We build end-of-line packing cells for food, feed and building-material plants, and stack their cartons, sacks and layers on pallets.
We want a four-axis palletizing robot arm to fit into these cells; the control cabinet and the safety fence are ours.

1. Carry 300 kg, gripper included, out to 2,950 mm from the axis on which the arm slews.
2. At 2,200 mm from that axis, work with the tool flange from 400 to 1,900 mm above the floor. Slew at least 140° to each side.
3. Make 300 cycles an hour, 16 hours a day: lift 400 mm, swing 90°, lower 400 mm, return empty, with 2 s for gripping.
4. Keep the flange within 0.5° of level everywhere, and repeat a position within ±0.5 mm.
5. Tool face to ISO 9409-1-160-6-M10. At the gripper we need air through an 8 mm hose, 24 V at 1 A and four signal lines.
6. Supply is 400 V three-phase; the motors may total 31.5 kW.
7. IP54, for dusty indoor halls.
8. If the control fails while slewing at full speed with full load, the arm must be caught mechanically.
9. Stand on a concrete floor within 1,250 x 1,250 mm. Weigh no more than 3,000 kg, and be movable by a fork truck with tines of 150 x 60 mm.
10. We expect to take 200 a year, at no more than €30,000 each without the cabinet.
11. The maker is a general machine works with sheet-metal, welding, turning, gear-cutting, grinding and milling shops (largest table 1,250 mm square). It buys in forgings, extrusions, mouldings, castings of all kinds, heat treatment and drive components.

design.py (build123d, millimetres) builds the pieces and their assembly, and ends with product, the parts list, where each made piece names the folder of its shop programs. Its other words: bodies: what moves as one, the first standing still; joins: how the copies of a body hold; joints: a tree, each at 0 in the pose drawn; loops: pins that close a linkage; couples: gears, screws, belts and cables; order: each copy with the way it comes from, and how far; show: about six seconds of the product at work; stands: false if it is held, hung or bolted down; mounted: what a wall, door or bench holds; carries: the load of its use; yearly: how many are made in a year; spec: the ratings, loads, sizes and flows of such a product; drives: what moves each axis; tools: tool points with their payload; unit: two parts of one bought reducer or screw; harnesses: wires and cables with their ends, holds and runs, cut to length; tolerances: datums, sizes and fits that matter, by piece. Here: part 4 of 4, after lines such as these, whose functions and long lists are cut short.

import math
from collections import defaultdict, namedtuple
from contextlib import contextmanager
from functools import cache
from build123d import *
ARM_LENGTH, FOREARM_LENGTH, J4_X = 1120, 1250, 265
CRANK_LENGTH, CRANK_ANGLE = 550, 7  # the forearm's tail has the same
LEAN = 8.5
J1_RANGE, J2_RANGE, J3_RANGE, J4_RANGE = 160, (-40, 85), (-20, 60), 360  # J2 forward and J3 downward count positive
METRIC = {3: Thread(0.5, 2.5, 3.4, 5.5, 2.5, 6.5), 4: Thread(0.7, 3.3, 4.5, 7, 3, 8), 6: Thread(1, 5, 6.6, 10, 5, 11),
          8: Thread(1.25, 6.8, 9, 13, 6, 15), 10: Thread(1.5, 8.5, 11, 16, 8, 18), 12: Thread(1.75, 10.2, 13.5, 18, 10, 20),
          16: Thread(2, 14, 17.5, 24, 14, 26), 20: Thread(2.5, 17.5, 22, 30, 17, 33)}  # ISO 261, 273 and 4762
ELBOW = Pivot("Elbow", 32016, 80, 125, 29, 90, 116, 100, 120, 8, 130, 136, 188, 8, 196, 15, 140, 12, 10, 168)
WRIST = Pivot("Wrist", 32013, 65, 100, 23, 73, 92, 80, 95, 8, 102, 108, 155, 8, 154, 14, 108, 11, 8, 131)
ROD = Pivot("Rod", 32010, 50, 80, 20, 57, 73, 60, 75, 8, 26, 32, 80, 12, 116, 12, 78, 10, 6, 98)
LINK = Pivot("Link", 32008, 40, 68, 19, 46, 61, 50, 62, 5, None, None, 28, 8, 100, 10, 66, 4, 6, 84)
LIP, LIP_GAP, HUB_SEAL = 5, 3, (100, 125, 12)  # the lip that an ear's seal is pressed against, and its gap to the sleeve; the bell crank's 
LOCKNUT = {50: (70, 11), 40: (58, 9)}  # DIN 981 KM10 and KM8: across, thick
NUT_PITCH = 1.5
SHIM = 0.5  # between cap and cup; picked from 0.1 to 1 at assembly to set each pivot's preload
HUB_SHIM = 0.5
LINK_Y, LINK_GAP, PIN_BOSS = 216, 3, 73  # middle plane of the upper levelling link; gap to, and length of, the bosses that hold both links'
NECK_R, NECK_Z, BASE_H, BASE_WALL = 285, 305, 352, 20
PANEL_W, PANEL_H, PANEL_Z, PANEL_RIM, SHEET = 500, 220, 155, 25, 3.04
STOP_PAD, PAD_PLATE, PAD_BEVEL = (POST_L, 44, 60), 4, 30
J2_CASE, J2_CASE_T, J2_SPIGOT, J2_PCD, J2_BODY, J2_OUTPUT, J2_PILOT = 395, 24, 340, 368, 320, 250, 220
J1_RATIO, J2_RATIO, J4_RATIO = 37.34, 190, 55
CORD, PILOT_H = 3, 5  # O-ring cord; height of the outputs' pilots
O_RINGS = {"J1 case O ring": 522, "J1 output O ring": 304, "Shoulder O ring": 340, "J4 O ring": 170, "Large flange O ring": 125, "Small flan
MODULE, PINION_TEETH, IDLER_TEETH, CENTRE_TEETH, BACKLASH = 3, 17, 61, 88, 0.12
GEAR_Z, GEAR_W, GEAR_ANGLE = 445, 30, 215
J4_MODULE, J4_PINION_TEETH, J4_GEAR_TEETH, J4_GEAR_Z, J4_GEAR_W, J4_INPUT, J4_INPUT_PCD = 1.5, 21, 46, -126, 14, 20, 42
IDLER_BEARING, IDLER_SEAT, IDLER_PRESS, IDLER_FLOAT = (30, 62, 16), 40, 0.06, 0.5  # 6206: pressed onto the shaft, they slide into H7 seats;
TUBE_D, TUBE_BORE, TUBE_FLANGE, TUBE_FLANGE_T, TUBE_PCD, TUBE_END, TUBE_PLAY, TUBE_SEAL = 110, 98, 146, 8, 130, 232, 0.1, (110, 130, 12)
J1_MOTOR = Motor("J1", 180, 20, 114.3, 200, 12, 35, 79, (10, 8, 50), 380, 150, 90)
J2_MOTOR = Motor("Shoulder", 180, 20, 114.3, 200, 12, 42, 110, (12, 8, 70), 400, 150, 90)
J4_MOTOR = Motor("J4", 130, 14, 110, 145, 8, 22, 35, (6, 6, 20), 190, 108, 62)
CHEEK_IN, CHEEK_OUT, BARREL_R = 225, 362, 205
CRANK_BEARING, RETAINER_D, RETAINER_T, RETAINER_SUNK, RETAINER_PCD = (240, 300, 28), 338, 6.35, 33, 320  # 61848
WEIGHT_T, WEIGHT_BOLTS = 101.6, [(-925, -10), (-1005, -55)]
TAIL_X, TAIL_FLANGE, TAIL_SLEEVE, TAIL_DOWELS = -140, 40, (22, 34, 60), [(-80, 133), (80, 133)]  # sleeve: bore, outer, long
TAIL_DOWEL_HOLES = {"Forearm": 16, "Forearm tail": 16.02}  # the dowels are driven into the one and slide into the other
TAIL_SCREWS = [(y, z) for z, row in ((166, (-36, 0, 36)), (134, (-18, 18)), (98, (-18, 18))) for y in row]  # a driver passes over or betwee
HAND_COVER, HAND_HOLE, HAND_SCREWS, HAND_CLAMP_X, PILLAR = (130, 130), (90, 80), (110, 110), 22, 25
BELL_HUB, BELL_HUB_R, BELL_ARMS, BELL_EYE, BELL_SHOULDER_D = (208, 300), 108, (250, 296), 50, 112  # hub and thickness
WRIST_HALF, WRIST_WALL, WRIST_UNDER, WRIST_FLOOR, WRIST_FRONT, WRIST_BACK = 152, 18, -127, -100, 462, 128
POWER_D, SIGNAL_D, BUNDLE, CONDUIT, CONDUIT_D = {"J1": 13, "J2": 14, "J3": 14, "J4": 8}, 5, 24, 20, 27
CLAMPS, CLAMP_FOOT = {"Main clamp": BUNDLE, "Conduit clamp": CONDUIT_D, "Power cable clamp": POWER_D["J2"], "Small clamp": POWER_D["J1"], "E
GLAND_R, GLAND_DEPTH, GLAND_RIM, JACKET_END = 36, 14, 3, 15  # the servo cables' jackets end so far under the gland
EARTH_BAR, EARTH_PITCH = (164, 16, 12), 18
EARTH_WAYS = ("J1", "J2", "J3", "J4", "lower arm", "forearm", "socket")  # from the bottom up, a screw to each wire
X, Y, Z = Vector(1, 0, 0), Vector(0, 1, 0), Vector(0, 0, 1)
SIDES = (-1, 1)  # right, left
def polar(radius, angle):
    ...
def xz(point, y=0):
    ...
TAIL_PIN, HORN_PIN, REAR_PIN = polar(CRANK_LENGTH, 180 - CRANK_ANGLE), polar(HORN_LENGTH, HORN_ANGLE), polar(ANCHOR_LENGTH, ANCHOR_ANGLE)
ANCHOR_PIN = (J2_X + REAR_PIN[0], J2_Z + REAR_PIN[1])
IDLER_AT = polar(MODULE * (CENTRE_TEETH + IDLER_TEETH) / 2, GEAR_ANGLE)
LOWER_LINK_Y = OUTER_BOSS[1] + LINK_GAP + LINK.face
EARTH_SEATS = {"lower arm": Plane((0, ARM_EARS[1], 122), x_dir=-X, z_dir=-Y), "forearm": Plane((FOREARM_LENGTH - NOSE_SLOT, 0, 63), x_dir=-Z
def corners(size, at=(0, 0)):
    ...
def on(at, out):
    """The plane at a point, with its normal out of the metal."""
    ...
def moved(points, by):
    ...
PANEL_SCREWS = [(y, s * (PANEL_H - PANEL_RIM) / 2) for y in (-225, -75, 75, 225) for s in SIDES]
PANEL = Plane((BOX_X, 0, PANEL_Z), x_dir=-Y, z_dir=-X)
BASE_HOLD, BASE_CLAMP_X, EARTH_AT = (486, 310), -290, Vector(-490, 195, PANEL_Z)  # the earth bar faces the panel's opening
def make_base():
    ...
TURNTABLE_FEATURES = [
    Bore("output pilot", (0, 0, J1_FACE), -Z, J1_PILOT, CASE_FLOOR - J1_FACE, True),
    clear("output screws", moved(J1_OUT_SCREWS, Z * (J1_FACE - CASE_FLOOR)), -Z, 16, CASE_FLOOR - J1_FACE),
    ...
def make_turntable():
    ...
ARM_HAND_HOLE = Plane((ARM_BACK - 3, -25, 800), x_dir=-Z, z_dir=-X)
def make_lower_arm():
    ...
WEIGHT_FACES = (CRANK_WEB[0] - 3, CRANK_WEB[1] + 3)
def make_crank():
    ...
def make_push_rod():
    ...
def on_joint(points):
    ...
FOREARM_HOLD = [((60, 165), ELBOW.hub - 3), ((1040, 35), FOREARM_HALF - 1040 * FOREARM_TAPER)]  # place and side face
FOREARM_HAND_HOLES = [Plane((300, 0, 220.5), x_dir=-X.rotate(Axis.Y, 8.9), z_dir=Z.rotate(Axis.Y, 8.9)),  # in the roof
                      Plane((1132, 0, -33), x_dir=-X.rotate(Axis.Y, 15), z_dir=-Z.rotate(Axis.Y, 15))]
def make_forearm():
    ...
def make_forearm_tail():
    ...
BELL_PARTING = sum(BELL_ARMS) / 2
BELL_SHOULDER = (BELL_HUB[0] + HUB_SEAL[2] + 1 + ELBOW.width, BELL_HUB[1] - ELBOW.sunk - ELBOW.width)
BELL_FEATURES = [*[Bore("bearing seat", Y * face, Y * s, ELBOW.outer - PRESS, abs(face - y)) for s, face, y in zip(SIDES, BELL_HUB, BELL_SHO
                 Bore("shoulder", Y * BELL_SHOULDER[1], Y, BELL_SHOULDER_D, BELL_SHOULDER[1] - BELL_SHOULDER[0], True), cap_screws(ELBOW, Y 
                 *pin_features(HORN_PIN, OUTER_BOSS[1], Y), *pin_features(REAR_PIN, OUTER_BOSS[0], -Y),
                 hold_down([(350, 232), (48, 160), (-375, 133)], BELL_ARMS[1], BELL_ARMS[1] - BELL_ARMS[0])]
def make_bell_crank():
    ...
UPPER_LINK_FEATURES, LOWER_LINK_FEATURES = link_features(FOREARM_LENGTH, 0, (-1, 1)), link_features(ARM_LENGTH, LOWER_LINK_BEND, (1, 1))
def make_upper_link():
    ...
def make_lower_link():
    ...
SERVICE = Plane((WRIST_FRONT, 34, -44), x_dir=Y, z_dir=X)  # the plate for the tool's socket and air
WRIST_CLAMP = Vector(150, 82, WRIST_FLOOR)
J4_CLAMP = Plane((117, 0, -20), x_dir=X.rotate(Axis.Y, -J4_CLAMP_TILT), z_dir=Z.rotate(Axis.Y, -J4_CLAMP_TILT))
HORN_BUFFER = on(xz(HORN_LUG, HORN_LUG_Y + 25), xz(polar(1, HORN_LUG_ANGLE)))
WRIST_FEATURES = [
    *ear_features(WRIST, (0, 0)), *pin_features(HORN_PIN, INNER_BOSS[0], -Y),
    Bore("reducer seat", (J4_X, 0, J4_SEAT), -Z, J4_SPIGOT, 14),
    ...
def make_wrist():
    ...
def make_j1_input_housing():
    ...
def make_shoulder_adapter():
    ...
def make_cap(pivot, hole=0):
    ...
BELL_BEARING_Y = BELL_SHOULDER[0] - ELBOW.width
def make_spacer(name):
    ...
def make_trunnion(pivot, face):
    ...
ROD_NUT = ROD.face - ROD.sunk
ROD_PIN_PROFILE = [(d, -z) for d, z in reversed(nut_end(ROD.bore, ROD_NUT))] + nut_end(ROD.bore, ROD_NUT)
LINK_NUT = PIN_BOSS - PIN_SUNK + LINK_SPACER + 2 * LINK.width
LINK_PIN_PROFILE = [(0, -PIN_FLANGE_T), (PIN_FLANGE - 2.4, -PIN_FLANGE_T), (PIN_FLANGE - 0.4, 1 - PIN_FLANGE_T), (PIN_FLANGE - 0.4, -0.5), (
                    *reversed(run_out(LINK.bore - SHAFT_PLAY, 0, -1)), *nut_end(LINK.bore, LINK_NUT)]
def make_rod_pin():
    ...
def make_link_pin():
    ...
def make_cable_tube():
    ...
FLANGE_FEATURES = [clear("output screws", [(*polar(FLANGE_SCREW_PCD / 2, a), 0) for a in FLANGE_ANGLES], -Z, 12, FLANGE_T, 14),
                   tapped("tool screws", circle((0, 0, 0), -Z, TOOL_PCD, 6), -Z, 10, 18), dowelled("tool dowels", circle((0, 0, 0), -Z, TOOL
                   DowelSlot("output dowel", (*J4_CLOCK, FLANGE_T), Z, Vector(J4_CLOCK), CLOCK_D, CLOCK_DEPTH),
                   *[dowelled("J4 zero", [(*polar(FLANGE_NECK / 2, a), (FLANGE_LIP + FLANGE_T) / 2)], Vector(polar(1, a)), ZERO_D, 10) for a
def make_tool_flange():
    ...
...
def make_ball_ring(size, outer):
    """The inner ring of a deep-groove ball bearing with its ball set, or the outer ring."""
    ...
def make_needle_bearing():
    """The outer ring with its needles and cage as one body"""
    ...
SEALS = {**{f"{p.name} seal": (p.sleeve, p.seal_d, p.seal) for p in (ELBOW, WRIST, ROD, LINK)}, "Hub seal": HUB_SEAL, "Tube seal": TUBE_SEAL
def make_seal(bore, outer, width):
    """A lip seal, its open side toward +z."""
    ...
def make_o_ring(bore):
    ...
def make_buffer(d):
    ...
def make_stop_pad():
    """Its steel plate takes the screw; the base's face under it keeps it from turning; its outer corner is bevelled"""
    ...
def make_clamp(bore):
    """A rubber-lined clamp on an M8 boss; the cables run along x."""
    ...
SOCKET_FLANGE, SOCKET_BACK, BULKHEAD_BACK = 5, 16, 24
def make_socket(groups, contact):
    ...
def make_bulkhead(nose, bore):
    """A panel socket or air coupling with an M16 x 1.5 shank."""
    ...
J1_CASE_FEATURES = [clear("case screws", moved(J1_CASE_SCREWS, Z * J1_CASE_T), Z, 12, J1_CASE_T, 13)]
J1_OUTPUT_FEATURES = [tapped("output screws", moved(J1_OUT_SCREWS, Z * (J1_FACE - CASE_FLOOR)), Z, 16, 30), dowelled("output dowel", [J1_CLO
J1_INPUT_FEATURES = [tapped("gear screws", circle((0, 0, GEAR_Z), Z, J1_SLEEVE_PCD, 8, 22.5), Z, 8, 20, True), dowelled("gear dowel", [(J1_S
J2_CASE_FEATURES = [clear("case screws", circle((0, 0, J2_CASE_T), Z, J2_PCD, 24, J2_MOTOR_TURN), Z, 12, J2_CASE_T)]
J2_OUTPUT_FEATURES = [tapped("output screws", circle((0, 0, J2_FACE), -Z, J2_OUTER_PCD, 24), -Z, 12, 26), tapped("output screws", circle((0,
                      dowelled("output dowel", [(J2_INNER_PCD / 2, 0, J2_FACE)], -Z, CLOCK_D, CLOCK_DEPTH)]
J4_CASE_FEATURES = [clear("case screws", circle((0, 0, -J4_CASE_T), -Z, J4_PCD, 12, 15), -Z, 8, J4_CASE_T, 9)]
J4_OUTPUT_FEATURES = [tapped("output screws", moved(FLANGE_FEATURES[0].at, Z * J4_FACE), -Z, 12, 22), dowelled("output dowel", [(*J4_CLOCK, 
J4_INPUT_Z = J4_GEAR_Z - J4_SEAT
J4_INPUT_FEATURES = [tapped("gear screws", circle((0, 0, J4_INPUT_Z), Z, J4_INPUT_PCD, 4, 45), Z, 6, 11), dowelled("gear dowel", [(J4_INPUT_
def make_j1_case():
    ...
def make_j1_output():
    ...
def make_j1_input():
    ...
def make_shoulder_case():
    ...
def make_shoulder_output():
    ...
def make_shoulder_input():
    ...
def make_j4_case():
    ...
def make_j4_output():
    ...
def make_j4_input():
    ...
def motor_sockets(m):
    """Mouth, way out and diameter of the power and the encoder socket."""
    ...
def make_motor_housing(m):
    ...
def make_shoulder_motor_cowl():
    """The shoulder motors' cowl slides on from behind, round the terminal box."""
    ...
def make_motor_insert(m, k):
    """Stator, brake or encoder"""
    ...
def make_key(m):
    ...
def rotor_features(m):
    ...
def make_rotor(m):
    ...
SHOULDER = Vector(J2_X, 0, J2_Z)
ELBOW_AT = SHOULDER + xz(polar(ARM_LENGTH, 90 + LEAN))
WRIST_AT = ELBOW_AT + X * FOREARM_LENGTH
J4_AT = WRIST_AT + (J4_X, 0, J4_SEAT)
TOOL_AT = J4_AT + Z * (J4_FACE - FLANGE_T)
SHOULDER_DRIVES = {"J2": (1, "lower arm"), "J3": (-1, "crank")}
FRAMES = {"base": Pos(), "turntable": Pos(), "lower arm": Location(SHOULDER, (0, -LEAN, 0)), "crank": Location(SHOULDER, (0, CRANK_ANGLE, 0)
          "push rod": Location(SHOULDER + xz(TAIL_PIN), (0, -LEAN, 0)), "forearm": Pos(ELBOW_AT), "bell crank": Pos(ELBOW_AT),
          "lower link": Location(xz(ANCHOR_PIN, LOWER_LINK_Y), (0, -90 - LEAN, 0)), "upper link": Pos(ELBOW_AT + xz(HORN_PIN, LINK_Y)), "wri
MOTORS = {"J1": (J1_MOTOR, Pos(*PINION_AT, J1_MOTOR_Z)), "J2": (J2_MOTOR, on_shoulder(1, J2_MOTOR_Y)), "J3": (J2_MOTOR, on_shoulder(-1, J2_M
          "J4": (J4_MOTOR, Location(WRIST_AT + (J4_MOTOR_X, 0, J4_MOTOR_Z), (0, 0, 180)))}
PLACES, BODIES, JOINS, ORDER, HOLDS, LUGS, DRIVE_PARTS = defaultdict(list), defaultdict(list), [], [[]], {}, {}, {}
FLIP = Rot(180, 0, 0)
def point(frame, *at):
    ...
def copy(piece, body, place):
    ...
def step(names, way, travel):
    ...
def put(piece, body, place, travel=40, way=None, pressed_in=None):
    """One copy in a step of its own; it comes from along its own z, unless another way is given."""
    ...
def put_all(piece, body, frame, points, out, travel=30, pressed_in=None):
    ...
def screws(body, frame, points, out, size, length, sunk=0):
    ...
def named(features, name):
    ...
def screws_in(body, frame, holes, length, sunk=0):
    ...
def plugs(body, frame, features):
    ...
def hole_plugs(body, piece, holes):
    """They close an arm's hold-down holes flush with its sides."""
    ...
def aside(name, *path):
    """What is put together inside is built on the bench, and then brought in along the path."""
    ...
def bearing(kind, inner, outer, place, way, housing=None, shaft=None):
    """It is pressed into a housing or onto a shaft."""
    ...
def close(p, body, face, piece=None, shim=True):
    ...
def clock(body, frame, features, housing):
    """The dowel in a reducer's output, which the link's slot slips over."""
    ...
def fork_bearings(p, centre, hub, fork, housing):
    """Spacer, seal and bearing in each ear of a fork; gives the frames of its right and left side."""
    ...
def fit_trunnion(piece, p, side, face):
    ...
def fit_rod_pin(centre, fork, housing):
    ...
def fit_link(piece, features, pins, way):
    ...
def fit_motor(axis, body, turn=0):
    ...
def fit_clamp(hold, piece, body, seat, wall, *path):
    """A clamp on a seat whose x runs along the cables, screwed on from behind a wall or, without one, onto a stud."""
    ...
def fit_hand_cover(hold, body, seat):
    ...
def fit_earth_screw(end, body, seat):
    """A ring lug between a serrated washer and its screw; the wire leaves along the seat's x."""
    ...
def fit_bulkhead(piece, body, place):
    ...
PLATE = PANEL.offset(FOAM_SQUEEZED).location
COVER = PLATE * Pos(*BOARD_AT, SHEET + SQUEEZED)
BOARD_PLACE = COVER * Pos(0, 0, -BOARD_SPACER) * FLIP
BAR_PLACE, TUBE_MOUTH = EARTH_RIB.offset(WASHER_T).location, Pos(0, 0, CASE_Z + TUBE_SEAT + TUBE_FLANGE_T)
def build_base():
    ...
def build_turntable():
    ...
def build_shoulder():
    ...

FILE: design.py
def build_forearm():
    here = FRAMES["forearm"]
    with aside("forearm", Z * 300):
        beam = put("Forearm", "forearm", here)
        put_all("Dowel 16x40", "forearm", here, moved(on_joint(TAIL_DOWELS), X * 20), -X, pressed_in=beam)
        put("Forearm tail", "forearm", here, way=-X)
        seats = moved(on_joint(TAIL_SCREWS), -X * TAIL_FLANGE)
        put_all("Tail sleeve", "forearm", here, seats, -X)
        screws("forearm", here, moved(seats, -X * TAIL_SLEEVE[2]), -X, 20, 140)
        hole_plugs("forearm", beam, FOREARM_HOLD)
    right, left = fork_bearings(ELBOW, FRAMES["lower arm"] * Pos(0, 0, ARM_LENGTH), "forearm", "lower arm", "Lower arm-1")
    fit_trunnion("Right elbow trunnion", ELBOW, right, ELBOW.face)
    close(ELBOW, "lower arm", right * Pos(0, 0, ELBOW.face))
    cap = close(ELBOW, "lower arm", left * Pos(0, 0, ELBOW.face), "Elbow seal cap")
    put("Elbow seal", "lower arm", left * Pos(0, 0, ELBOW.face + ELBOW.plate - ELBOW.seal), pressed_in=cap)
    put("Bell crank spacer", "forearm", left * Pos(0, 0, BELL_BEARING_Y) * FLIP, way=Y)
    face = here * on((0, BELL_HUB[1], 0), Y).location
    with aside("bell crank", Y * 60):
        hub = put("Bell crank", "bell crank", here)
        bearing("Elbow", "forearm", "bell crank", left * Pos(0, 0, BELL_BEARING_Y), -Y, hub)
        put("Hub seal", "bell crank", left * Pos(0, 0, BELL_HUB[0] + HUB_SEAL[2]) * FLIP, pressed_in=hub)
        put("Hub spacer", "forearm", left * Pos(0, 0, BELL_SHOULDER[0]), 70)
        put("Hub shim", "forearm", left * Pos(0, 0, BELL_SHOULDER[1] - HUB_SHIM), 70)
        bearing("Elbow", "forearm", "bell crank", face * Pos(0, 0, -ELBOW.sunk) * FLIP, Y, hub)
    fit_trunnion("Left elbow trunnion", ELBOW, left, BELL_HUB[1])
    close(ELBOW, "bell crank", face, shim=False)
    put("Push rod", "push rod", FRAMES["push rod"], 220, xz(polar(1, 150)))
    fit_rod_pin(FRAMES["crank"] * Pos(-CRANK_LENGTH, 0, 0), "crank", "Crank-1")
    fit_rod_pin(here * Pos(xz(TAIL_PIN)), "forearm", "Forearm tail-1")
    fit_motor("J1", "turntable", GEAR_ANGLE)
    crank, (near, far) = FRAMES["crank"], WEIGHT_FACES
    for s, y in zip(SIDES, (near, far + WEIGHT_T)):
        put("Counterweight", "crank", crank * on((0, y, 0), -Y).location, way=Y * s)
    screws("crank", crank, [xz(p, near - WEIGHT_T) for p in WEIGHT_BOLTS], -Y, 20, 280)
    put_all("Lock nut M20", "crank", crank, [xz(p, far + WEIGHT_T) for p in WEIGHT_BOLTS], Y, 40)


def build_wrist():
    here, reducer, wheel = FRAMES["wrist"], Pos(J4_AT), Pos(J4_AT + Z * J4_INPUT_Z)
    with aside("wrist", X * 200):
        put("Wrist", "wrist", here)
        put("Clamp pillar", "wrist", here * Pos(WRIST_CLAMP))
        fit_clamp("wrist", "Small clamp", "wrist", here * Pos(WRIST_CLAMP + Z * PILLAR), WRIST_FLOOR - WRIST_UNDER - 10 + PILLAR)
        fit_clamp("J4 clamp", "Small clamp", "wrist", here * J4_CLAMP.location, 0)
        with aside("J4 reducer", -Z * 60):
            step([copy("J4 reducer case", "wrist", reducer), copy("J4 reducer output", "flange", reducer), copy("J4 reducer input", "J4 gear", reducer)], Z, 40)
            put_all("Dowel 5x16", "J4 gear", wheel, [(J4_INPUT_PCD / 2, 0, -8)], Z, pressed_in="J4 reducer input-1")
            put("J4 gear", "J4 gear", wheel)
            screws_in("J4 gear", wheel, J4_GEAR_FEATURES[0], 16)
            put("J4 O ring", "wrist", reducer * Pos(0, 0, -0.4 * CORD))
        screws_in("wrist", reducer, J4_CASE_FEATURES[0], 50)
        clock("flange", reducer, J4_OUTPUT_FEATURES, "J4 reducer output-1")
        put("Tool flange", "flange", Pos(TOOL_AT), way=-Z)
        screws_in("flange", Pos(TOOL_AT), FLANGE_FEATURES[0], 35)
        plugs("wrist", here, WRIST_FEATURES)
        fit_motor("J4", "wrist", 180)
        put("Horn buffer", "wrist", here * HORN_BUFFER.location)
        service = here * SERVICE.location
        with aside("service plate", X * 50):
            put("Service plate", "wrist", service)
            for piece, at in zip(("Tool socket", "Air coupling"), SERVICE_PORTS):
                fit_bulkhead(piece, "wrist", service * Pos(*at))
        screws("wrist", service, [(s * 14, 0, SHEET) for s in SIDES], Z, 6, 12)
    for side in fork_bearings(WRIST, here, "forearm", "wrist", "Wrist-1"):
        fit_trunnion("Wrist trunnion", WRIST, side, WRIST.face)
        close(WRIST, "wrist", side * Pos(0, 0, WRIST.face))


def build_levelling_links():
    (front, rear), (anchor,), (horn,) = (named(f, "pin seat") for f in (BELL_FEATURES, TURNTABLE_FEATURES, WRIST_FEATURES))
    fit_link("Lower link", LOWER_LINK_FEATURES, [("turntable", anchor), ("bell crank", rear)], Y * 60)
    fit_link("Upper link", UPPER_LINK_FEATURES, [("bell crank", front), ("wrist", horn)], Z * 150)


def close_over_harness():
    """The harness is drawn through while the tube, the hand holes and the base's rear stand open. Each hand cover's clamp is shut round the conduit outside its hole."""
    gland = put("Tube gland", "turntable", TUBE_MOUTH, GLAND_DEPTH + 2, pressed_in="Cable tube-1")
    for cable, (at, _) in GLAND_HOLES.items():
        HOLDS[f"{cable} gland"] = {"by": gland, "at": point(TUBE_MOUTH, *at, (GLAND_RIM - GLAND_DEPTH) / 2), "along": Z, "after": gland}
    for body, seat in EARTH_SEATS.items():
        fit_earth_screw(f"{body} bond", body, FRAMES[body] * seat.location)
    fit_hand_cover("arm top", "lower arm", ARM_HAND_HOLE)
    for hold, seat in zip(("forearm rear", "forearm front"), FOREARM_HAND_HOLES):
        fit_hand_cover(hold, "forearm", seat)


def close_base():
    for way, at in zip(EARTH_WAYS, EARTH_BAR_FEATURES[0].at):
        fit_earth_screw(f"{way} earth", "base", BAR_PLACE * Location(at, (0, 0, -90)))
    put("Plate gasket", "base", PANEL.location)
    with aside("connector plate", -X * 70):
        put("Connector plate", "base", PLATE)
        for piece, at in (("Power socket", POWER_SOCKET), ("Signal socket", SIGNAL_SOCKET)):
            put(piece, "base", PLATE * Pos(*at, SHEET))
            screws("base", PLATE, [(*p, SHEET + SOCKET_FLANGE) for p in corners(SOCKET_HOLES, at)], Z, 4, 16)
            put_all("Lock nut M4", "base", PLATE, corners(SOCKET_HOLES, at), -Z)
        fit_bulkhead("Air coupling", "base", PLATE * Pos(*AIR_INLET))
        put_all("Clinch nut", "base", PLATE, corners(CELL_SCREWS, BOARD_AT), -Z, pressed_in="Connector plate-1")
    screws("base", PLATE, [(*p, SHEET) for p in PANEL_SCREWS], Z, 6, 16)
    put("Cover gasket", "base", PLATE * Pos(*BOARD_AT, SHEET))
    with aside("cell cover", -X * 60):
        put("Cell cover", "base", COVER)
        put_all("Board spacer", "base", COVER, corners(BOARD_HOLES), -Z)
        screws("base", COVER, [(*p, SHEET) for p in corners(BOARD_HOLES)], Z, 3, 8)
        put("Encoder board", "base", BOARD_PLACE)
        screws("base", BOARD_PLACE, [(*p, BOARD_T) for p in corners(BOARD_HOLES)], Z, 3, 6)
    screws("base", COVER, [(*p, SHEET) for p in corners(CELL_SCREWS)], Z, 4, 12)


build_base()
build_turntable()
build_shoulder()
build_forearm()
build_wrist()
build_levelling_links()
HARNESS_STEP = ORDER[0][-1]["put"][-1]
close_over_harness()
close_base()


# ================================================================ Wiring
# The controller's cabinet holds drives, supplies and the stop circuit, which cuts the drives and lets the brakes fall in. Its two cables end at the connector plate.
#   400 V 3-phase from the four drives, power socket: J1 14 A, J2 and J3 22 A, J4 5 A at the motors' rated torque, a module each; the cabinet fuses and limits them
#   PE: the power socket's leading frame contact feeds the earth bar on the base. From the bar a wire runs to each motor, which earths the casting on whose
#   bare face it is screwed, and one each to the lower arm and the forearm. No earth passes a module's contact.
#   24 V from the four brake relays, the power socket's fifth module: 1.3 A (J4 0.8 A), two cores to each motor
#   5 V 0.4 A and four RS-485 pairs from the drives, signal socket: through the encoder board and screened twisted pairs; 3.4 V back-up from two cells on that board
#   24 V 1.5 A and four I/O lines for the gripper, signal socket: two wires and a screened cable to the socket on the wrist; air through the hose beside them
# Each signal screen's drain wire has a pin at both ends; the board joins the encoders' and earths them through its spacers. The screens of the cabinet's cables end on their hoods.
# Each motor has a screened servo cable with a PUR jacket, which its plug and the tube's gland seal on; the screen is earthed in both.
# J1 twists only the 420 mm of the bundle that hang on its axis under the gland: 380 degrees a metre each way. So the servo cables are stripped
# to their fine-stranded cores, which bear 930 at 6 mm2, inside the shut and earthed base; the signal cables are 5 mm torsion cables, which bear 400.
# All that ends on the connector plate has a loop, which lets the plate stand 250 off.
def lead(frame, *points):
    return [point(FRAMES[frame], *p) for p in points]


def behind(socket, at, pins):
    """Crimp contacts at the back of a socket's insert."""
    points = [point(PLATE, at[0] + u, at[1] + v, SHEET - SOCKET_BACK) for u, v in pins]
    return {"on": socket, "by": "ferrule", "at": sum(points, Vector()) / len(points), "out": X, "pins": {str(k): p for k, p in enumerate(points, 1)}}

ENDS = {"link": {"board": "Encoder board-1", "ref": "J5"}, "signals": behind("Signal socket-1", SIGNAL_SOCKET, SIGNAL_ROWS[0][:11]),
        "io": behind("Signal socket-1", SIGNAL_SOCKET, SIGNAL_ROWS[1][:7]), "brakes": behind("Power socket-1", POWER_SOCKET, POWER_MODULES[4]),
        "air in": {"on": "Air coupling-2", "by": "fitting", "at": point(PLATE, *AIR_INLET, SHEET - BULKHEAD_BACK), "out": X},
        "pe": behind("Power socket-1", POWER_SOCKET, [(-50, 0)]), **LUGS}
for end, socket, by, port in zip(("tool", "air out"), ("Tool socket-1", "Air coupling-1"), ("lead", "fitting"), SERVICE_PORTS):
    ENDS[end] = {"on": socket, "by": by, "at": point(FRAMES["wrist"] * SERVICE.location, *port, SHEET - BULKHEAD_BACK), "out": -X}
PLUGS = {J1_MOTOR: ("M23 6", "M17 8"), J2_MOTOR: ("M40 6", "M17 8"), J4_MOTOR: ("M17 6", "M12 8")}
TOOL_LINES = (("DO1", "white", 0.5), ("DO2", "green", 0.5), ("DI1", "yellow", 0.01), ("DI2", "pink", 0.01), ("TOOL SCREEN", "grey", 0))
CABLES = [{"kind": "PU hose 8x5", "d": 8, "from": "air in", "to": "air out"},
          {"kind": "4x0.25 screened robot cable", "d": SIGNAL_D, "from": "io", "to": "tool", "cores": [[net, str(k), str(k), colour, a] for k, (net, colour, a) in enumerate(TOOL_LINES, 3)]}]
WIRES = [[net, f"io.{k}", f"tool.{k}", f"0.5 mm2 PTFE flex {colour}", 1.5] for k, (net, colour) in enumerate((("TOOL 24V", "brown"), ("TOOL 0V", "blue")), 1)]
WIRES += [["PE", f"{body} earth.1", f"{body} bond.1", "4 mm2 PTFE flex green-yellow"] for body in EARTH_SEATS]
for n, (axis, section, amps, brake) in enumerate((("J1", 4, 14, 1.3), ("J2", 6, 22, 1.3), ("J3", 6, 22, 1.3), ("J4", 1, 5, 0.8)), 1):
    motor, place = MOTORS[axis]
    for end, by, (mouth, out, _) in zip(("power", "encoder"), PLUGS[motor], motor_sockets(motor)):
        ENDS[f"{axis} {end}"] = {"on": DRIVE_PARTS[axis][0], "by": by, "at": point(place, mouth), "out": point(place, out) - place.position,
                                 "keyed": "from its last clamp it reaches this motor only; numbered sleeve"}
    ENDS[f"{axis} supply"] = behind("Power socket-1", POWER_SOCKET, POWER_MODULES[n - 1])
    ENDS[f"{axis} board"] = {"board": "Encoder board-1", "ref": axis, "keyed": "numbered sleeve"}
    hole, _ = GLAND_HOLES["conduit" if axis == "J4" else f"{axis} power"]
    ENDS[f"{axis} strip"] = {"by": "strip", "body": "turntable", "at": point(TUBE_MOUTH, *hole, -GLAND_DEPTH - JACKET_END), "along": Z}
    cores = ((f"{axis} U", f"{axis} supply.1", "black", section, amps), (f"{axis} V", f"{axis} supply.2", "brown", section, amps), ("PE", f"{axis} earth.1", "green-yellow", section, 0),
             (f"{axis} BRAKE+", f"brakes.{2 * n - 1}", "white", 0.75, brake), (f"{axis} BRAKE-", f"brakes.{2 * n}", "blue", 0.75, brake), (f"{axis} W", f"{axis} supply.3", "grey", section, amps))
    WIRES += [[net, source, f"{axis} strip.{k}", f"{mm2} mm2 PTFE flex 600 V {colour}", a] for k, (net, source, colour, mm2, a) in enumerate(cores, 1)]
    data = (("+5V", "red", 0.1), ("GND", "black", 0.1), (f"D{n}+", "blue", 0.01), (f"D{n}-", "violet", 0.01), ("VBAT", "brown", 0.001), ("GND", "white", 0.001), ("SCREEN", "grey", 0))
    CABLES += [{"kind": f"4x{section}+2x0.75 screened robot cable 600 V", "d": POWER_D[axis], "from": f"{axis} strip", "to": f"{axis} power",
                "cores": [[net, str(k), str(k), f"{colour} {mm2} mm2", a] for k, (net, _, colour, mm2, a) in enumerate(cores, 1)]},
               {"kind": "3x2x0.14 screened robot cable", "d": SIGNAL_D, "from": f"{axis} board", "to": f"{axis} encoder",
                "cores": [[net, str(k), str(k), colour, a] for k, (net, colour, a) in enumerate(data, 1)]}]
HOLDS["fan"] = {"at": point(TUBE_MOUTH, 0, 0, -110), "along": Z}  # here the bundle parts for the gland's holes; it is free to turn
HOLDS["earths"] = {"at": EARTH_AT + (20, -100, -8), "along": Y - X}
JACKET = JACKET_END + (GLAND_DEPTH + GLAND_RIM) / 2  # from its end to the gland's middle
BRANCHES = {"J1 power": (154, 175), "J1 encoder": (140, 160), "J2 power": (390, 285), "J2 encoder": (360, 325), "J3 power": (390, 285), "J3 encoder": (360, 330)}  # gland to clamp, clamp to plug
SLEEVED = [
    *[[end, 490, (-410, y, z), "base"] for end, y, z in (("J1 supply", 165, 62), ("J2 supply", 160, 84), ("J3 supply", 150, 110), ("J4 supply", -150, 105), ("brakes", -165, 70))],
    ["io", 540, (-400, 200, 200), "base"],
    ["forearm front", 345, *lead("wrist", (-60, 12, 12), (10, 22, -10), (80, 55, -40)), "wrist"],
    ["wrist", 355, *lead("wrist", (250, 88, -50), (350, 88, 10), (398, 62, 30)), "tool"]]
RUNS = [
    *[[f"{axis} board", 620, (-370, -200, 190), "base"] for axis in MOTORS], ["air in", 530, (-380, -215, 135), "base"],
    ["base", 250, (-380, 10, 125), "earths"], *[["earths", 110, f"{way} earth"] for way in EARTH_WAYS[:-1]],
    ["base", 635, (-150, 0, 66), (-30, 0, 90), (0, 0, 230), "fan"],
    *[["fan", 95, f"{axis} strip", JACKET, f"{axis} power gland"] for axis in ("J1", "J2", "J3")], ["fan", 83, "J4 strip", JACKET, "conduit gland"],
    *[["fan", 120, f"{axis} encoder gland"] for axis in ("J1", "J2", "J3")],
    *[[f"{cable} gland", first, f"{cable} clamp", last, cable] for cable, (first, last) in BRANCHES.items()],
    *[{"via": via, "cover": "braid"} for via in SLEEVED],
    {"via": ["conduit gland", 223, "turntable", 605, (375, 5, 650), "arm foot", 665, "arm top", 735, *lead("lower arm", (50, -20, 915)), *lead("forearm", (35, -10, -90), (55, 0, 90)),
             "forearm rear", 880, "forearm front"], "cover": f"conduit {CONDUIT}"},  # its lower mouth is potted
    ["arm foot", 190, "lower arm bond"], ["forearm front", 115, *lead("wrist", (-62, -14, 20)), "forearm bond"],
    ["forearm front", 258, "J4 clamp", 98, "J4 power"], ["J4 clamp", 175, "J4 encoder"],
    ["wrist", 335, *lead("wrist", (250, 92, -62), (350, 94, -10), (398, 72, 10)), "air out"]]
LINK_NETS = {1: "D1+", 7: "D1-", 2: "D2+", 8: "D2-", 3: "GND", 9: "+5V", 4: "D3+", 10: "D3-", 5: "D4+", 11: "D4-", 6: "SCREEN"}  # pair by pair, by the board's pins
HARNESSES = [
    {"name": "Encoder link", "after": "Encoder board-1", "ends": {end: ENDS.pop(end) for end in ("signals", "link")}, "runs": [["signals", 360, (-400, -10, 215), "link"]],
     "cables": [{"kind": "5x2x0.25 screened cable", "from": "signals", "to": "link",
                 "cores": [[net, str(k), str(pin), colour, 0.4 if net in ("GND", "+5V") else 0.01]
                           for k, ((pin, net), colour) in enumerate(zip(LINK_NETS.items(), "white brown green yellow black red orange pink blue violet grey".split()), 1)]}]},
    {"name": "Earth", "after": LUGS["socket earth"]["on"], "ends": {end: ENDS.pop(end) for end in ("pe", "socket earth")}, "runs": [["pe", 400, (-380, 70, 160), "socket earth"]],
     "wires": [["PE", "pe.1", "socket earth.1", "10 mm2 flex green-yellow"]]},
    {"name": "Arm", "after": HARNESS_STEP, "ends": ENDS, "holds": HOLDS, "runs": RUNS, "wires": WIRES, "cables": CABLES}]

if __name__ == "__main__":
    def copies(name, piece):
        return [place * piece for place in PLACES[name]]

    assembly = Compound(children=[
        *copies("Base", make_base()),  # Base
        *copies("Main clamp", make_clamp(CLAMPS["Main clamp"])),  # Main clamp
        *copies("Buffer post", make_buffer_post()),  # Buffer post
        *copies("Stop pad", make_stop_pad()),  # Stop pad
        *copies("Small buffer", make_buffer(48)),  # Small buffer
        *copies("Drain plug", make_set_screw(10, 8)),  # Drain plug
        *copies("Tube seal", make_seal(*SEALS["Tube seal"])),  # Tube seal
        *copies("J1 case O ring", make_o_ring(O_RINGS["J1 case O ring"])),  # J1 case O ring
        *copies("J1 reducer case", make_j1_case()),  # J1 reducer case
        *copies("J1 reducer output", make_j1_output()),  # J1 reducer output
        *copies("J1 reducer input", make_j1_input()),  # J1 reducer input
        *copies("J1 output O ring", make_o_ring(O_RINGS["J1 output O ring"])),  # J1 output O ring
        *copies("Turntable", make_turntable()),  # Turntable
        *copies("Stop block", make_stop_block()),  # Stop block
        *copies("Dowel 12x30", make_dowel(12, 30)),  # Dowel 12x30
        *copies("Dowel 8x28", make_dowel(8, 28)),  # Dowel 8x28
        *copies("Centre gear", make_centre_gear()),  # Centre gear
        *copies("Pinion bearing", make_needle_bearing()),  # Pinion bearing
        *copies("Idler bearing inner", make_ball_ring(IDLER_BEARING, False)),  # Idler bearing inner
        *copies("Idler bearing outer", make_ball_ring(IDLER_BEARING, True)),  # Idler bearing outer
        *copies("Idler shaft", make_idler_shaft()),  # Idler shaft
        *copies("Idler", make_idler()),  # Idler
        *copies("J1 input housing", make_j1_input_housing()),  # J1 input housing
        *copies("Clamp stud", make_set_screw(8, 25)),  # Clamp stud
        *copies("Grease plug", make_plug()),  # Grease plug
        *copies("Cable tube", make_cable_tube()),  # Cable tube
        *copies("Tube grommet", make_tube_grommet()),  # Tube grommet
        *copies("Tube gland", make_tube_gland()),  # Tube gland
        *copies("Large buffer", make_buffer(68)),  # Large buffer
        *copies("Lower arm", make_lower_arm()),  # Lower arm
        *copies("Crank bearing inner", make_ball_ring(CRANK_BEARING, False)),  # Crank bearing inner
        *copies("Crank bearing outer", make_ball_ring(CRANK_BEARING, True)),  # Crank bearing outer
        *copies("Bearing retainer", make_retainer()),  # Bearing retainer
        *copies("Crank", make_crank()),  # Crank
        *copies("Conduit clamp", make_clamp(CLAMPS["Conduit clamp"])),  # Conduit clamp
        *copies("Hand cover", make_hand_cover()),  # Hand cover
        *copies("Clamp pillar", make_clamp_pillar()),  # Clamp pillar
        *copies("Hole plug", make_hole_plug()),  # Hole plug
        *copies("Shoulder reducer case", make_shoulder_case()),  # Shoulder reducer case
        *copies("Shoulder reducer output", make_shoulder_output()),  # Shoulder reducer output
        *copies("Shoulder O ring", make_o_ring(O_RINGS["Shoulder O ring"])),  # Shoulder O ring
        *copies("Shoulder adapter", make_shoulder_adapter()),  # Shoulder adapter
        *copies("Large flange O ring", make_o_ring(O_RINGS["Large flange O ring"])),  # Large flange O ring
        *copies("Shoulder motor housing", make_motor_housing(J2_MOTOR)),  # Shoulder motor housing
        *copies("Shoulder motor stator", make_motor_insert(J2_MOTOR, 0)),  # Shoulder motor stator
        *copies("Shoulder motor brake", make_motor_insert(J2_MOTOR, 1)),  # Shoulder motor brake
        *copies("Shoulder motor encoder", make_motor_insert(J2_MOTOR, 2)),  # Shoulder motor encoder
        *copies("Shoulder motor rotor", make_rotor(J2_MOTOR)),  # Shoulder motor rotor
        *copies("Shoulder key", make_key(J2_MOTOR)),  # Shoulder key
        *copies("Shoulder reducer input", make_shoulder_input()),  # Shoulder reducer input
        *copies("Shoulder motor cowl", make_shoulder_motor_cowl()),  # Shoulder motor cowl
        *copies("Cable bracket", make_cable_bracket()),  # Cable bracket
        *copies("Cable bridge", make_cable_bridge()),  # Cable bridge
        *copies("Power cable clamp", make_clamp(CLAMPS["Power cable clamp"])),  # Power cable clamp
        *copies("Encoder cable clamp", make_clamp(CLAMPS["Encoder cable clamp"])),  # Encoder cable clamp
        *copies("Forearm", make_forearm()),  # Forearm
        *copies("Dowel 16x40", make_dowel(16, 40)),  # Dowel 16x40
        *copies("Forearm tail", make_forearm_tail()),  # Forearm tail
        *copies("Tail sleeve", make_spacer("Tail sleeve")),  # Tail sleeve
        *copies("Elbow spacer", make_spacer("Elbow spacer")),  # Elbow spacer
        *copies("Elbow seal", make_seal(*SEALS["Elbow seal"])),  # Elbow seal
        *copies("Elbow shim", make_shim(ELBOW)),  # Elbow shim
        *copies("Elbow bearing inner", make_cone(ELBOW)),  # Elbow bearing inner
        *copies("Elbow bearing outer", make_cup(ELBOW)),  # Elbow bearing outer
        *copies("Right elbow trunnion", make_trunnion(ELBOW, ELBOW.face)),  # Right elbow trunnion
        *copies("Elbow cap", make_cap(ELBOW)),  # Elbow cap
        *copies("Grease nipple", make_grease_nipple()),  # Grease nipple
        *copies("Elbow seal cap", make_cap(ELBOW, ELBOW.seal_d)),  # Elbow seal cap
        *copies("Hub seal", make_seal(*SEALS["Hub seal"])),  # Hub seal
        *copies("Bell crank spacer", make_spacer("Bell crank spacer")),  # Bell crank spacer
        *copies("Bell crank", make_bell_crank()),  # Bell crank
        *copies("Hub spacer", make_spacer("Hub spacer")),  # Hub spacer
        *copies("Hub shim", make_hub_shim()),  # Hub shim
        *copies("Left elbow trunnion", make_trunnion(ELBOW, BELL_HUB[1])),  # Left elbow trunnion
        *copies("Push rod", make_push_rod()),  # Push rod
        *copies("Rod spacer", make_spacer("Rod spacer")),  # Rod spacer
        *copies("Rod seal", make_seal(*SEALS["Rod seal"])),  # Rod seal
        *copies("Rod shim", make_shim(ROD)),  # Rod shim
        *copies("Rod bearing inner", make_cone(ROD)),  # Rod bearing inner
        *copies("Rod bearing outer", make_cup(ROD)),  # Rod bearing outer
        *copies("Rod pin", make_rod_pin()),  # Rod pin
        *copies("Rod collar", make_spacer("Rod collar")),  # Rod collar
        *copies("Rod locknut", make_locknut(ROD)),  # Rod locknut
        *copies("Rod cap", make_cap(ROD)),  # Rod cap
        *copies("J1 motor housing", make_motor_housing(J1_MOTOR)),  # J1 motor housing
        *copies("J1 motor stator", make_motor_insert(J1_MOTOR, 0)),  # J1 motor stator
        *copies("J1 motor brake", make_motor_insert(J1_MOTOR, 1)),  # J1 motor brake
        *copies("J1 motor encoder", make_motor_insert(J1_MOTOR, 2)),  # J1 motor encoder
        *copies("J1 motor rotor", make_rotor(J1_MOTOR)),  # J1 motor rotor
        *copies("J1 key", make_key(J1_MOTOR)),  # J1 key
        *copies("J1 pinion", make_pinion(J1_MOTOR)),  # J1 pinion
        *copies("Counterweight", make_counterweight()),  # Counterweight
        *copies("Lock nut M20", make_lock_nut(20)),  # Lock nut M20
        *copies("Wrist", make_wrist()),  # Wrist
        *copies("Small clamp", make_clamp(CLAMPS["Small clamp"])),  # Small clamp
        *copies("J4 reducer case", make_j4_case()),  # J4 reducer case
        *copies("J4 reducer output", make_j4_output()),  # J4 reducer output
        *copies("J4 reducer input", make_j4_input()),  # J4 reducer input
        *copies("Dowel 5x16", make_dowel(5, 16)),  # Dowel 5x16
        *copies("J4 gear", make_j4_gear()),  # J4 gear
        *copies("J4 O ring", make_o_ring(O_RINGS["J4 O ring"])),  # J4 O ring
        *copies("Tool flange", make_tool_flange()),  # Tool flange
        *copies("Small flange O ring", make_o_ring(O_RINGS["Small flange O ring"])),  # Small flange O ring
        *copies("J4 motor housing", make_motor_housing(J4_MOTOR)),  # J4 motor housing
        *copies("J4 motor stator", make_motor_insert(J4_MOTOR, 0)),  # J4 motor stator
        *copies("J4 motor brake", make_motor_insert(J4_MOTOR, 1)),  # J4 motor brake
        *copies("J4 motor encoder", make_motor_insert(J4_MOTOR, 2)),  # J4 motor encoder
        *copies("J4 motor rotor", make_rotor(J4_MOTOR)),  # J4 motor rotor
        *copies("J4 key", make_key(J4_MOTOR)),  # J4 key
        *copies("J4 pinion", make_pinion(J4_MOTOR)),  # J4 pinion
        *copies("Horn buffer", make_buffer(48)),  # Horn buffer
        *copies("Service plate", make_service_plate()),  # Service plate
        *copies("Tool socket", make_bulkhead(15, 6)),  # Tool socket
        *copies("Bulkhead nut", make_nut(16)),  # Bulkhead nut
        *copies("Air coupling", make_bulkhead(14, 8)),  # Air coupling
        *copies("Wrist spacer", make_spacer("Wrist spacer")),  # Wrist spacer
        *copies("Wrist seal", make_seal(*SEALS["Wrist seal"])),  # Wrist seal
        *copies("Wrist shim", make_shim(WRIST)),  # Wrist shim
        *copies("Wrist bearing inner", make_cone(WRIST)),  # Wrist bearing inner
        *copies("Wrist bearing outer", make_cup(WRIST)),  # Wrist bearing outer
        *copies("Wrist trunnion", make_trunnion(WRIST, WRIST.face)),  # Wrist trunnion
        *copies("Wrist cap", make_cap(WRIST)),  # Wrist cap
        *copies("Lower link", make_lower_link()),  # Lower link
        *copies("Link seal", make_seal(*SEALS["Link seal"])),  # Link seal
        *copies("Link bearing inner", make_cone(LINK)),  # Link bearing inner
        *copies("Link bearing outer", make_cup(LINK)),  # Link bearing outer
        *copies("Link shim", make_shim(LINK)),  # Link shim
        *copies("Link spacer", make_spacer("Link spacer")),  # Link spacer
        *copies("Link pin", make_link_pin()),  # Link pin
        *copies("Link collar", make_spacer("Link collar")),  # Link collar
        *copies("Link locknut", make_locknut(LINK)),  # Link locknut
        *copies("Link cap", make_cap(LINK)),  # Link cap
        *copies("Upper link", make_upper_link()),  # Upper link
        *copies("Earth lock washer", make_earth_lock_washer()),  # Earth lock washer
        *copies("Earth screw", make_screw(6, 12)),  # Earth screw
        *copies("Earth bar", make_earth_bar()),  # Earth bar
        *copies("Plate gasket", make_gasket()),  # Plate gasket
        *copies("Connector plate", make_connector_plate()),  # Connector plate
        *copies("Power socket", make_socket(POWER_MODULES, 4)),  # Power socket
        *copies("Lock nut M4", make_lock_nut(4)),  # Lock nut M4
        *copies("Signal socket", make_socket(SIGNAL_ROWS, 2.5)),  # Signal socket
        *copies("Clinch nut", make_clinch_nut()),  # Clinch nut
        *copies("Cover gasket", make_cover_gasket()),  # Cover gasket
        *copies("Cell cover", make_cell_cover()),  # Cell cover
        *copies("Board spacer", make_nut(3)),  # Board spacer
        *copies("Encoder board", make_encoder_board()),  # Encoder board
        *copies("Base cover", make_base_cover()),  # Base cover
        *copies("Base gasket", make_base_gasket()),  # Base gasket
        *copies("Screw M3x6", make_screw(3, 6)),  # Screw M3x6
        *copies("Screw M3x8", make_screw(3, 8)),  # Screw M3x8
        *copies("Screw M4x12", make_screw(4, 12)),  # Screw M4x12
        *copies("Screw M4x16", make_screw(4, 16)),  # Screw M4x16
        *copies("Screw M6x12", make_screw(6, 12)),  # Screw M6x12
        *copies("Screw M6x16", make_screw(6, 16)),  # Screw M6x16
        *copies("Screw M6x20", make_screw(6, 20)),  # Screw M6x20
        *copies("Screw M6x25", make_screw(6, 25)),  # Screw M6x25
        *copies("Screw M6x35", make_screw(6, 35)),  # Screw M6x35
        *copies("Screw M8x12", make_screw(8, 12)),  # Screw M8x12
        *copies("Screw M8x20", make_screw(8, 20)),  # Screw M8x20
        *copies("Screw M8x30", make_screw(8, 30)),  # Screw M8x30
        *copies("Screw M8x35", make_screw(8, 35)),  # Screw M8x35
        *copies("Screw M8x40", make_screw(8, 40)),  # Screw M8x40
        *copies("Screw M8x50", make_screw(8, 50)),  # Screw M8x50
        *copies("Screw M10x20", make_screw(10, 20)),  # Screw M10x20
        *copies("Screw M10x25", make_screw(10, 25)),  # Screw M10x25
        *copies("Screw M12x35", make_screw(12, 35)),  # Screw M12x35
        *copies("Screw M12x40", make_screw(12, 40)),  # Screw M12x40
        *copies("Screw M12x45", make_screw(12, 45)),  # Screw M12x45
        *copies("Screw M12x50", make_screw(12, 50)),  # Screw M12x50
        *copies("Screw M12x60", make_screw(12, 60)),  # Screw M12x60
        *copies("Screw M12x70", make_screw(12, 70)),  # Screw M12x70
        *copies("Screw M12x100", make_screw(12, 100)),  # Screw M12x100
        *copies("Screw M16x50", make_screw(16, 50)),  # Screw M16x50
        *copies("Screw M16x60", make_screw(16, 60)),  # Screw M16x60
        *copies("Screw M20x70", make_screw(20, 70)),  # Screw M20x70
        *copies("Screw M20x140", make_screw(20, 140)),  # Screw M20x140
        *copies("Screw M20x180", make_screw(20, 180)),  # Screw M20x180
        *copies("Screw M20x280", make_screw(20, 280)),  # Screw M20x280
    ])

RED, DARK, BLACK = "#c8161e paint", "#33383f paint", "#17181a paint"
IRON, SHAFT_STEEL, GEAR_STEEL, PLATE_STEEL = "ductile iron", "alloy steel 42CrMo4", "case-hardening steel 16MnCr5", "mild steel S235"


def made(names, material, finish):
    return {name: {"folder": name.lower().replace(" ", "_"), "material": material, "finish": finish} for name in names.split(", ")}


def thread(d, start, end, male=False, pitch=None):
    return {"male": male, "d": d, "pitch": pitch or METRIC[d].pitch, "from": start, "to": end}


def bought(what, grams, finish="steel", material="steel", features=(), threads=()):
    listed = [thread(f.thread, p, Vector(p) - f.out * f.thread_depth) for f in features if f.thread for p in f.at] + list(threads)
    return {"bought": what, "grams": grams, "finish": finish, "material": material, **({"threads": listed} if listed else {})}


def motor_pieces(m, what, grams):
    shares = {"housing": (0.3, BLACK), "stator": (0.38, "copper"), "brake": (0.1, "blackened steel"), "encoder": (0.01, "black plastic"), "rotor": (0.21, "steel")}
    if m is J2_MOTOR:
        shares.update(housing=(0.22, BLACK), cowl=(0.08, BLACK))
    return {f"{m.name} motor {part}": bought(what, round(share * grams), finish, features=rotor_features(m) * (part == "rotor")) for part, (share, finish) in shares.items()}


def reducer_pieces(name, what, grams, finish, features):
    return {f"{name} reducer {part}": bought(what, g, look, features=f) for part, g, look, f in zip(("case", "output", "input"), grams, (finish, "blackened steel", "steel"), features)}


def bearing_pieces(name, what, grams):
    return {f"{name} bearing {ring}": bought(what, round(grams * share)) for ring, share in (("inner", 0.7), ("outer", 0.3))}


def lip_seal(size, grams):
    return bought("radial shaft seal DIN 3760 {} x {} x {} NBR".format(*size), grams, "black rubber", "rubber NBR")


def hinge(name, fixed, moves, at, axis=Y, **more):
    return {"name": name, "type": "hinge", "on": fixed, "moves": moves, "at": at, "axis": axis, **more}


ORIGIN = (0, 0, 0)
STUD, BULKHEAD_THREAD = [thread(10, ORIGIN, (0, 0, -16), True)], [thread(BULKHEAD_D, ORIGIN, (0, 0, -BULKHEAD_BACK), True, 1.5)]
PLUG_THREAD = [thread(10, ORIGIN, (0, 0, -8), True, 1)]

product = {
    "name": "Four-axis palletizing robot, 2950 mm reach, 300 kg",
    "yearly": 200,
    "pieces": {
        **made("Base, Shoulder adapter, Bell crank, Upper link, Lower link", IRON, DARK),
        **made("Turntable, J1 input housing, Lower arm, Crank, Push rod, Forearm, Forearm tail", IRON, RED),
        **made("Wrist", "ductile iron EN-GJS-500-7", RED),
        **made("Counterweight", PLATE_STEEL, RED),
        **made("Elbow cap, Elbow seal cap, Wrist cap, Rod cap, Link cap", "aluminium 6061-T6", "#33383f anodised aluminium"),
        **made("Right elbow trunnion, Left elbow trunnion, Wrist trunnion, Tail sleeve", SHAFT_STEEL, "blackened steel"),
        **made("Idler shaft", SHAFT_STEEL, "steel"),
        **made("Stop block, Buffer post", "alloy steel 42CrMo4+QT", "blackened steel"),
        **made("Elbow spacer, Bell crank spacer, Hub spacer, Wrist spacer, Rod spacer, Link spacer, Rod collar, Link collar, Cable tube, Tool flange", "steel C45", "blackened steel"),
        **made("J1 pinion, Idler, Centre gear, J4 pinion, J4 gear", GEAR_STEEL, "steel"),
        **made("Base cover, Hand cover, Service plate, Cable bracket, Cable bridge", PLATE_STEEL, DARK),
        **made("Bearing retainer, Connector plate, Cell cover", PLATE_STEEL, "zinc steel"),
        **made("Plate gasket, Base gasket", "foam", "black rubber"),
        **made("Cover gasket", "rubber NBR", "black rubber"),
        **made("Encoder board", "FR4", "green plastic"),
        # Motors and reducers are sized from the robot's duty
        **motor_pieces(J1_MOTOR, "AC servo motor 400 V 7.5 kW 36 N m 2000 rpm, 180 frame, with 24 V 40 N m brake and absolute encoder", 42000),
        **motor_pieces(J2_MOTOR, "AC servo motor 400 V 11 kW 70 N m 1500 rpm, 2000 at most, 180 frame, cowled, with 24 V 80 N m brake and absolute encoder", 66000),
        **motor_pieces(J4_MOTOR, "AC servo motor 400 V 2 kW 6.4 N m 3000 rpm, 130 frame, with 24 V 8 N m brake and absolute encoder", 10000),
        **reducer_pieces("J1", f"hollow cycloidal reducer size 500C, ratio {J1_RATIO}, 4900 N m", (52000, 101000, 7000), "steel", (J1_CASE_FEATURES, J1_OUTPUT_FEATURES, J1_INPUT_FEATURES)),
        **reducer_pieces("Shoulder", f"cycloidal reducer size 700N, {J2_CASE} flange, ratio {J2_RATIO}, 7000 N m at 15 rpm, 17500 N m to start and stop", (47000, 53000, 2000), DARK, (J2_CASE_FEATURES, J2_OUTPUT_FEATURES, ())),
        **reducer_pieces("J4", f"cycloidal reducer with 220 flange, ratio {J4_RATIO}, 780 N m", (6600, 6400, 500), "steel", (J4_CASE_FEATURES, J4_OUTPUT_FEATURES, J4_INPUT_FEATURES)),
        **{name: piece for p, grams in ((ELBOW, 1280), (WRIST, 630), (ROD, 370), (LINK, 280))
           for name, piece in bearing_pieces(p.name, f"tapered roller bearing {p.code} X, {p.bore} x {p.outer} x {p.width}", grams).items()},
        **bearing_pieces("Crank", "ball bearing 61848-2RS, 240 x 300 x 28", 4500),
        **bearing_pieces("Idler", "ball bearing 6206, 30 x 62 x 16", 200),
        **{name: lip_seal(size, size[0] * size[2] // 18) for name, size in SEALS.items()},
        **{name: {"bought": f"ORING {bore}x{CORD}", "material": "rubber FKM"} for name, bore in O_RINGS.items()},
        **{f"{p.name} locknut": bought(f"shaft nut DIN 981 KM{p.bore // 5}, M{p.bore} x 1.5, set in threadlocker", 3 * p.bore, threads=[thread(p.bore, ORIGIN, (0, 0, LOCKNUT[p.bore][1]), pitch=NUT_PITCH)])
           for p in (ROD, LINK)},
        **{f"{m.name} key": bought("parallel key DIN 6885 A {} x {} x {}".format(*m.key), round(math.prod(m.key) / 135)) for m in (J1_MOTOR, J2_MOTOR, J4_MOTOR)},
        **{f"{p.name} shim": bought(f"shim ring for a bearing's outer ring, {p.rest} x {p.outer - 0.5} x {SHIM}", round((p.outer ** 2 - p.rest ** 2) * SHIM / 170, 1)) for p in (ELBOW, WRIST, ROD, LINK)},
        # Screws and studs in tapped holes are set in threadlocker
        **{name: {"bought": name.replace("Screw", "ISO4762") + " 12.9", "finish": "zinc flake steel" if name == "Screw M12x60" else "blackened steel"} for name in PLACES if name.startswith("Screw")},
        **{name: {"bought": name.replace("Lock nut", "ISO10511").replace("Dowel", "ISO2338")} for name in PLACES if name.startswith(("Lock nut", "Dowel"))},
        **{name: bought(f"rubber-lined cable clamp {bore} with M8 boss", 2 * bore, "black plastic", threads=[thread(8, ORIGIN, (0, 0, CLAMP_FOOT - 3))]) for name, bore in CLAMPS.items()},
        "Earth screw": {"bought": "ISO4762 M6x12", "finish": "brass"},
        "Earth bar": bought("brass earth bar {} x {} x {}, seven M6 ways".format(*EARTH_BAR), 240, "brass", "brass", EARTH_BAR_FEATURES),
        "Hub shim": bought(f"pack of hard steel shim rings {ELBOW.bore} x {ELBOW.abut}, 0.4 to 1.2 thick in steps of 0.02", 5),
        "Pinion bearing": bought("needle roller bearing RNA 4905, 30 x 42 x 17", 61),
        "Grease nipple": bought("flush grease nipple DIN 3405 A M6", 2, "zinc steel", threads=[thread(6, ORIGIN, (0, 0, -6), True)]),
        "Clamp pillar": bought(f"spacer sleeve 8.4 x 18 x {PILLAR}", 39, "zinc steel"),
        "Tube gland": bought(f"slit multi-cable EMC sealing plug IP65 of conductive rubber, for a {TUBE_BORE} bore, a conduit and six cables", 150, "black rubber", "rubber NBR"),
        "Stop pad": bought("polyurethane stop pad {} x {} x {}, 95 Shore A, on a steel plate".format(*STOP_PAD), 360, "black plastic", "polyurethane"),
        "Clamp stud": {"bought": "ISO4026 M8x25"},
        "Clinch nut": {"bought": "CLINCH M4"},
        "Hole plug": bought("blanking plug for an 8.5 hole", 0.6, "#c8161e plastic", "rubber EPDM"),
        "Tube grommet": bought(f"open push-in grommet for a {TUBE_BORE} bore", 16, "black rubber", "rubber NBR"),
        "Drain plug": bought("taper plug DIN 906 M10 x 1", 4, "blackened steel", threads=PLUG_THREAD),
        "Earth lock washer": bought("serrated lock washer DIN 6798 A 6.4", 0.4, "zinc steel"),
        "Large buffer": bought("polyurethane buffer 68 x 22 on a steel plate with M10 stud", 170, "#a89420 plastic", "polyurethane", threads=STUD),
        "Small buffer": bought("polyurethane buffer 48 x 22 on a steel plate with M10 stud", 90, "#a89420 plastic", "polyurethane", threads=STUD),
        "Horn buffer": bought("polyurethane buffer 48 x 22 on a steel plate with M10 stud, amber", 90, "#a8602a plastic", "polyurethane", threads=STUD),
        "Grease plug": bought("screw plug DIN 908 M10 x 1 with captive seal", 7, "blackened steel", threads=PLUG_THREAD),
        "Power socket": bought("modular heavy-duty socket size 24 B IP65 with a leading PE contact for 10 mm2 on its frame: four 3-pole crimp modules 40 A 690 V for 1 to 6 mm2, one 8-pole 16 A", 420, "grey paint", "aluminium"),
        "Signal socket": bought("heavy-duty socket size 24 B IP65, 24 crimp contacts 16 A", 380, "grey paint", "aluminium"),
        "Tool socket": bought("M12 panel socket, 8 contacts 2 A", 25, "chrome", "brass", threads=BULKHEAD_THREAD),
        "Air coupling": bought("bulkhead push-in air coupling for 8 mm hose", 35, "chrome", "brass", threads=BULKHEAD_THREAD),
        "Bulkhead nut": bought("thin nut M16 x 1.5", 5, "chrome", "brass", threads=[thread(BULKHEAD_D, ORIGIN, (0, 0, NUTS[16][1]), pitch=1.5)]),
        "Board spacer": bought("hexagon spacer M3 x 12, tapped through", 2, "brass", "brass", threads=[thread(3, ORIGIN, (0, 0, BOARD_SPACER))]),
        "Rod pin": {**made("Rod pin", SHAFT_STEEL, "blackened steel")["Rod pin"],
                    "threads": [thread(ROD.bore, (0, 0, s * (ROD_NUT - 1)), (0, 0, s * ROD_PIN_PROFILE[-1][1]), True, NUT_PITCH) for s in SIDES]},
        "Link pin": {**made("Link pin", SHAFT_STEEL, "blackened steel")["Link pin"],
                     "threads": [thread(LINK.bore, (0, 0, LINK_NUT - 1), (0, 0, LINK_PIN_PROFILE[-1][1]), True, NUT_PITCH)]},
    },
    "bodies": dict(BODIES),
    "joins": JOINS,

    "joints": [
        hinge("J1", "base", "turntable", (0, 0, BASE_H), Z, range=[-J1_RANGE, J1_RANGE]),
        # Buffers back up both ends of J1 and J2, the upper end of J3, and both ends of the angle between the arms (70 to 160 degrees), so a sinking forearm
        # is caught unless its tool reaches the floor first. That angle ties J3's range to J2; each range stands here on its own
        hinge("J2", "turntable", "lower arm", SHOULDER + Y * CHEEK_OUT, range=[a + LEAN for a in J2_RANGE]),
        hinge("J3", "turntable", "crank", SHOULDER - Y * CHEEK_OUT, range=J3_RANGE, after={"J2": 50}),
        hinge("elbow", "lower arm", "forearm", ELBOW_AT),
        hinge("crank pin", "crank", "push rod", SHOULDER + xz(TAIL_PIN)),
        hinge("bell crank pivot", "forearm", "bell crank", ELBOW_AT + Y * BELL_PARTING),
        hinge("anchor pin", "turntable", "lower link", xz(ANCHOR_PIN, LOWER_LINK_Y)),
        hinge("upper link pin", "bell crank", "upper link", ELBOW_AT + xz(HORN_PIN, LINK_Y)),
        hinge("wrist pivot", "forearm", "wrist", WRIST_AT),
        hinge("J4", "wrist", "flange", J4_AT, Z, range=[-J4_RANGE, J4_RANGE]),
        hinge("centre gear", "turntable", "centre gear", (0, 0, GEAR_Z), Z),
        hinge("idler", "turntable", "idler", (*IDLER_AT, GEAR_Z), Z),
        hinge("J4 gear", "wrist", "J4 gear", J4_AT, Z),
        *[hinge(f"{axis} rotor", "wrist" if axis == "J4" else "turntable", f"{axis} rotor", place.position, Y if axis in SHOULDER_DRIVES else Z) for axis, (_, place) in MOTORS.items()],
    ],
    "loops": [
        {"between": ["push rod", "forearm"], "at": ELBOW_AT + xz(TAIL_PIN), "axis": Y},
        {"between": ["lower link", "bell crank"], "at": ELBOW_AT + xz(REAR_PIN, LOWER_LINK_Y), "axis": Y},
        {"between": ["upper link", "wrist"], "at": WRIST_AT + xz(HORN_PIN, LINK_Y), "axis": Y},
    ],
    "couples": [
        {"follows": "centre gear", "drive": "J1", "ratio": J1_RATIO - 1, "between": ["J1 reducer input-1", "J1 reducer output-1"], "unit": True},  # the gears ride on the output
        {"follows": "idler", "drive": "centre gear", "ratio": -CENTRE_TEETH / IDLER_TEETH, "between": ["Idler-1", "Centre gear-1"]},
        {"follows": "J1 rotor", "drive": "idler", "ratio": -IDLER_TEETH / PINION_TEETH, "between": ["J1 pinion-1", "Idler-1"]},
        {"follows": "J2 rotor", "drive": "J2", "ratio": J2_RATIO, "between": ["Shoulder reducer input-1", "Shoulder reducer output-1"], "unit": True},
        {"follows": "J3 rotor", "drive": "J3", "ratio": J2_RATIO, "between": ["Shoulder reducer input-2", "Shoulder reducer output-2"], "unit": True},
        {"follows": "J4 gear", "drive": "J4", "ratio": J4_RATIO, "between": ["J4 reducer input-1", "J4 reducer output-1"], "unit": True},
        {"follows": "J4 rotor", "drive": "J4 gear", "ratio": -J4_GEAR_TEETH / J4_PINION_TEETH, "between": ["J4 pinion-1", "J4 gear-1"]},
    ],
    # Motor torque x ratio x 0.8, or the reducer's rating where that is lower: 36 x 188, 70 x 190, 6.4 x 120 N m.
    # With 300 kg at full reach the arm's moment about the shoulder is 15600 N m, shared by J2, the push rod and the levelling link.
    # Between the buffers, weight asks 9150 N m of J2 and 4750 of J3 at most; full speed in half a second adds 2200 and 1800, and asks 9400 of J1.
    # The shoulder reducers are rated 7800 N m at their 10.5 rpm. That is a mean over the cycle: J2 passes it only with full load beyond 58 degrees,
    # and a cycle between 15 and 60 degrees, loaded one way, comes to 5400.
    "drives": [{"joint": axis, "by": DRIVE_PARTS[axis], "rated": rated, "peak": peak, "speed": speed, "brake": True}
               for axis, rated, peak, speed in (("J1", 4900, 12000, 53), ("J2", 7800, 17500, 63), ("J3", 7800, 17500, 63), ("J4", 610, 1800, 150))],
    "tools": [{"on": "Tool flange-1", "at": TOOL_AT, "payload_kg": 300}],
    "carries": [{"on": ["Tool flange-1"], "newtons": 2943}],
    # The tail joint's dowel holes are reamed through one jig-ground bush plate, which is turned over for the second casting.
    "tolerances": {piece: {"features": [{"at": Vector(at) + X * inward, "d": TAIL_DOWEL_HOLES[piece], "size": "H7", "position": 0.025} for at in on_joint(TAIL_DOWELS)]}
                   for piece, inward in (("Forearm", 10), ("Forearm tail", -10))},
    "harnesses": HARNESSES,
    "order": ORDER[0],
    "show": [{"move": dict(zip(("J1", "J2", "J3", "J4"), pose)), "seconds": seconds} for *pose, seconds in (
        (-60, 30, 12, 60, 1.3), (-60, 52, 48, 60, 0.8), (-60, 22, 0, 60, 0.9), (100, 30, -12, -300, 3.1), (100, 62, 28, -300, 0.8), (100, 25, -5, -300, 0.7), (0, 0, 0, 0, 2.1))],
    "stands": False,  # it is anchored to the floor and works behind a fence: its linkage has no guards
    "mounted": ["Base-1"],
    # watts: the four motors together. The base's electrical room is shut by the tube's gland and three gaskets.
    "spec": {"grams": 2550000, "volts": 400, "watts": 31500, "ip": 54, "mates": [["Tool flange-1", "PCD 160"]]},
}
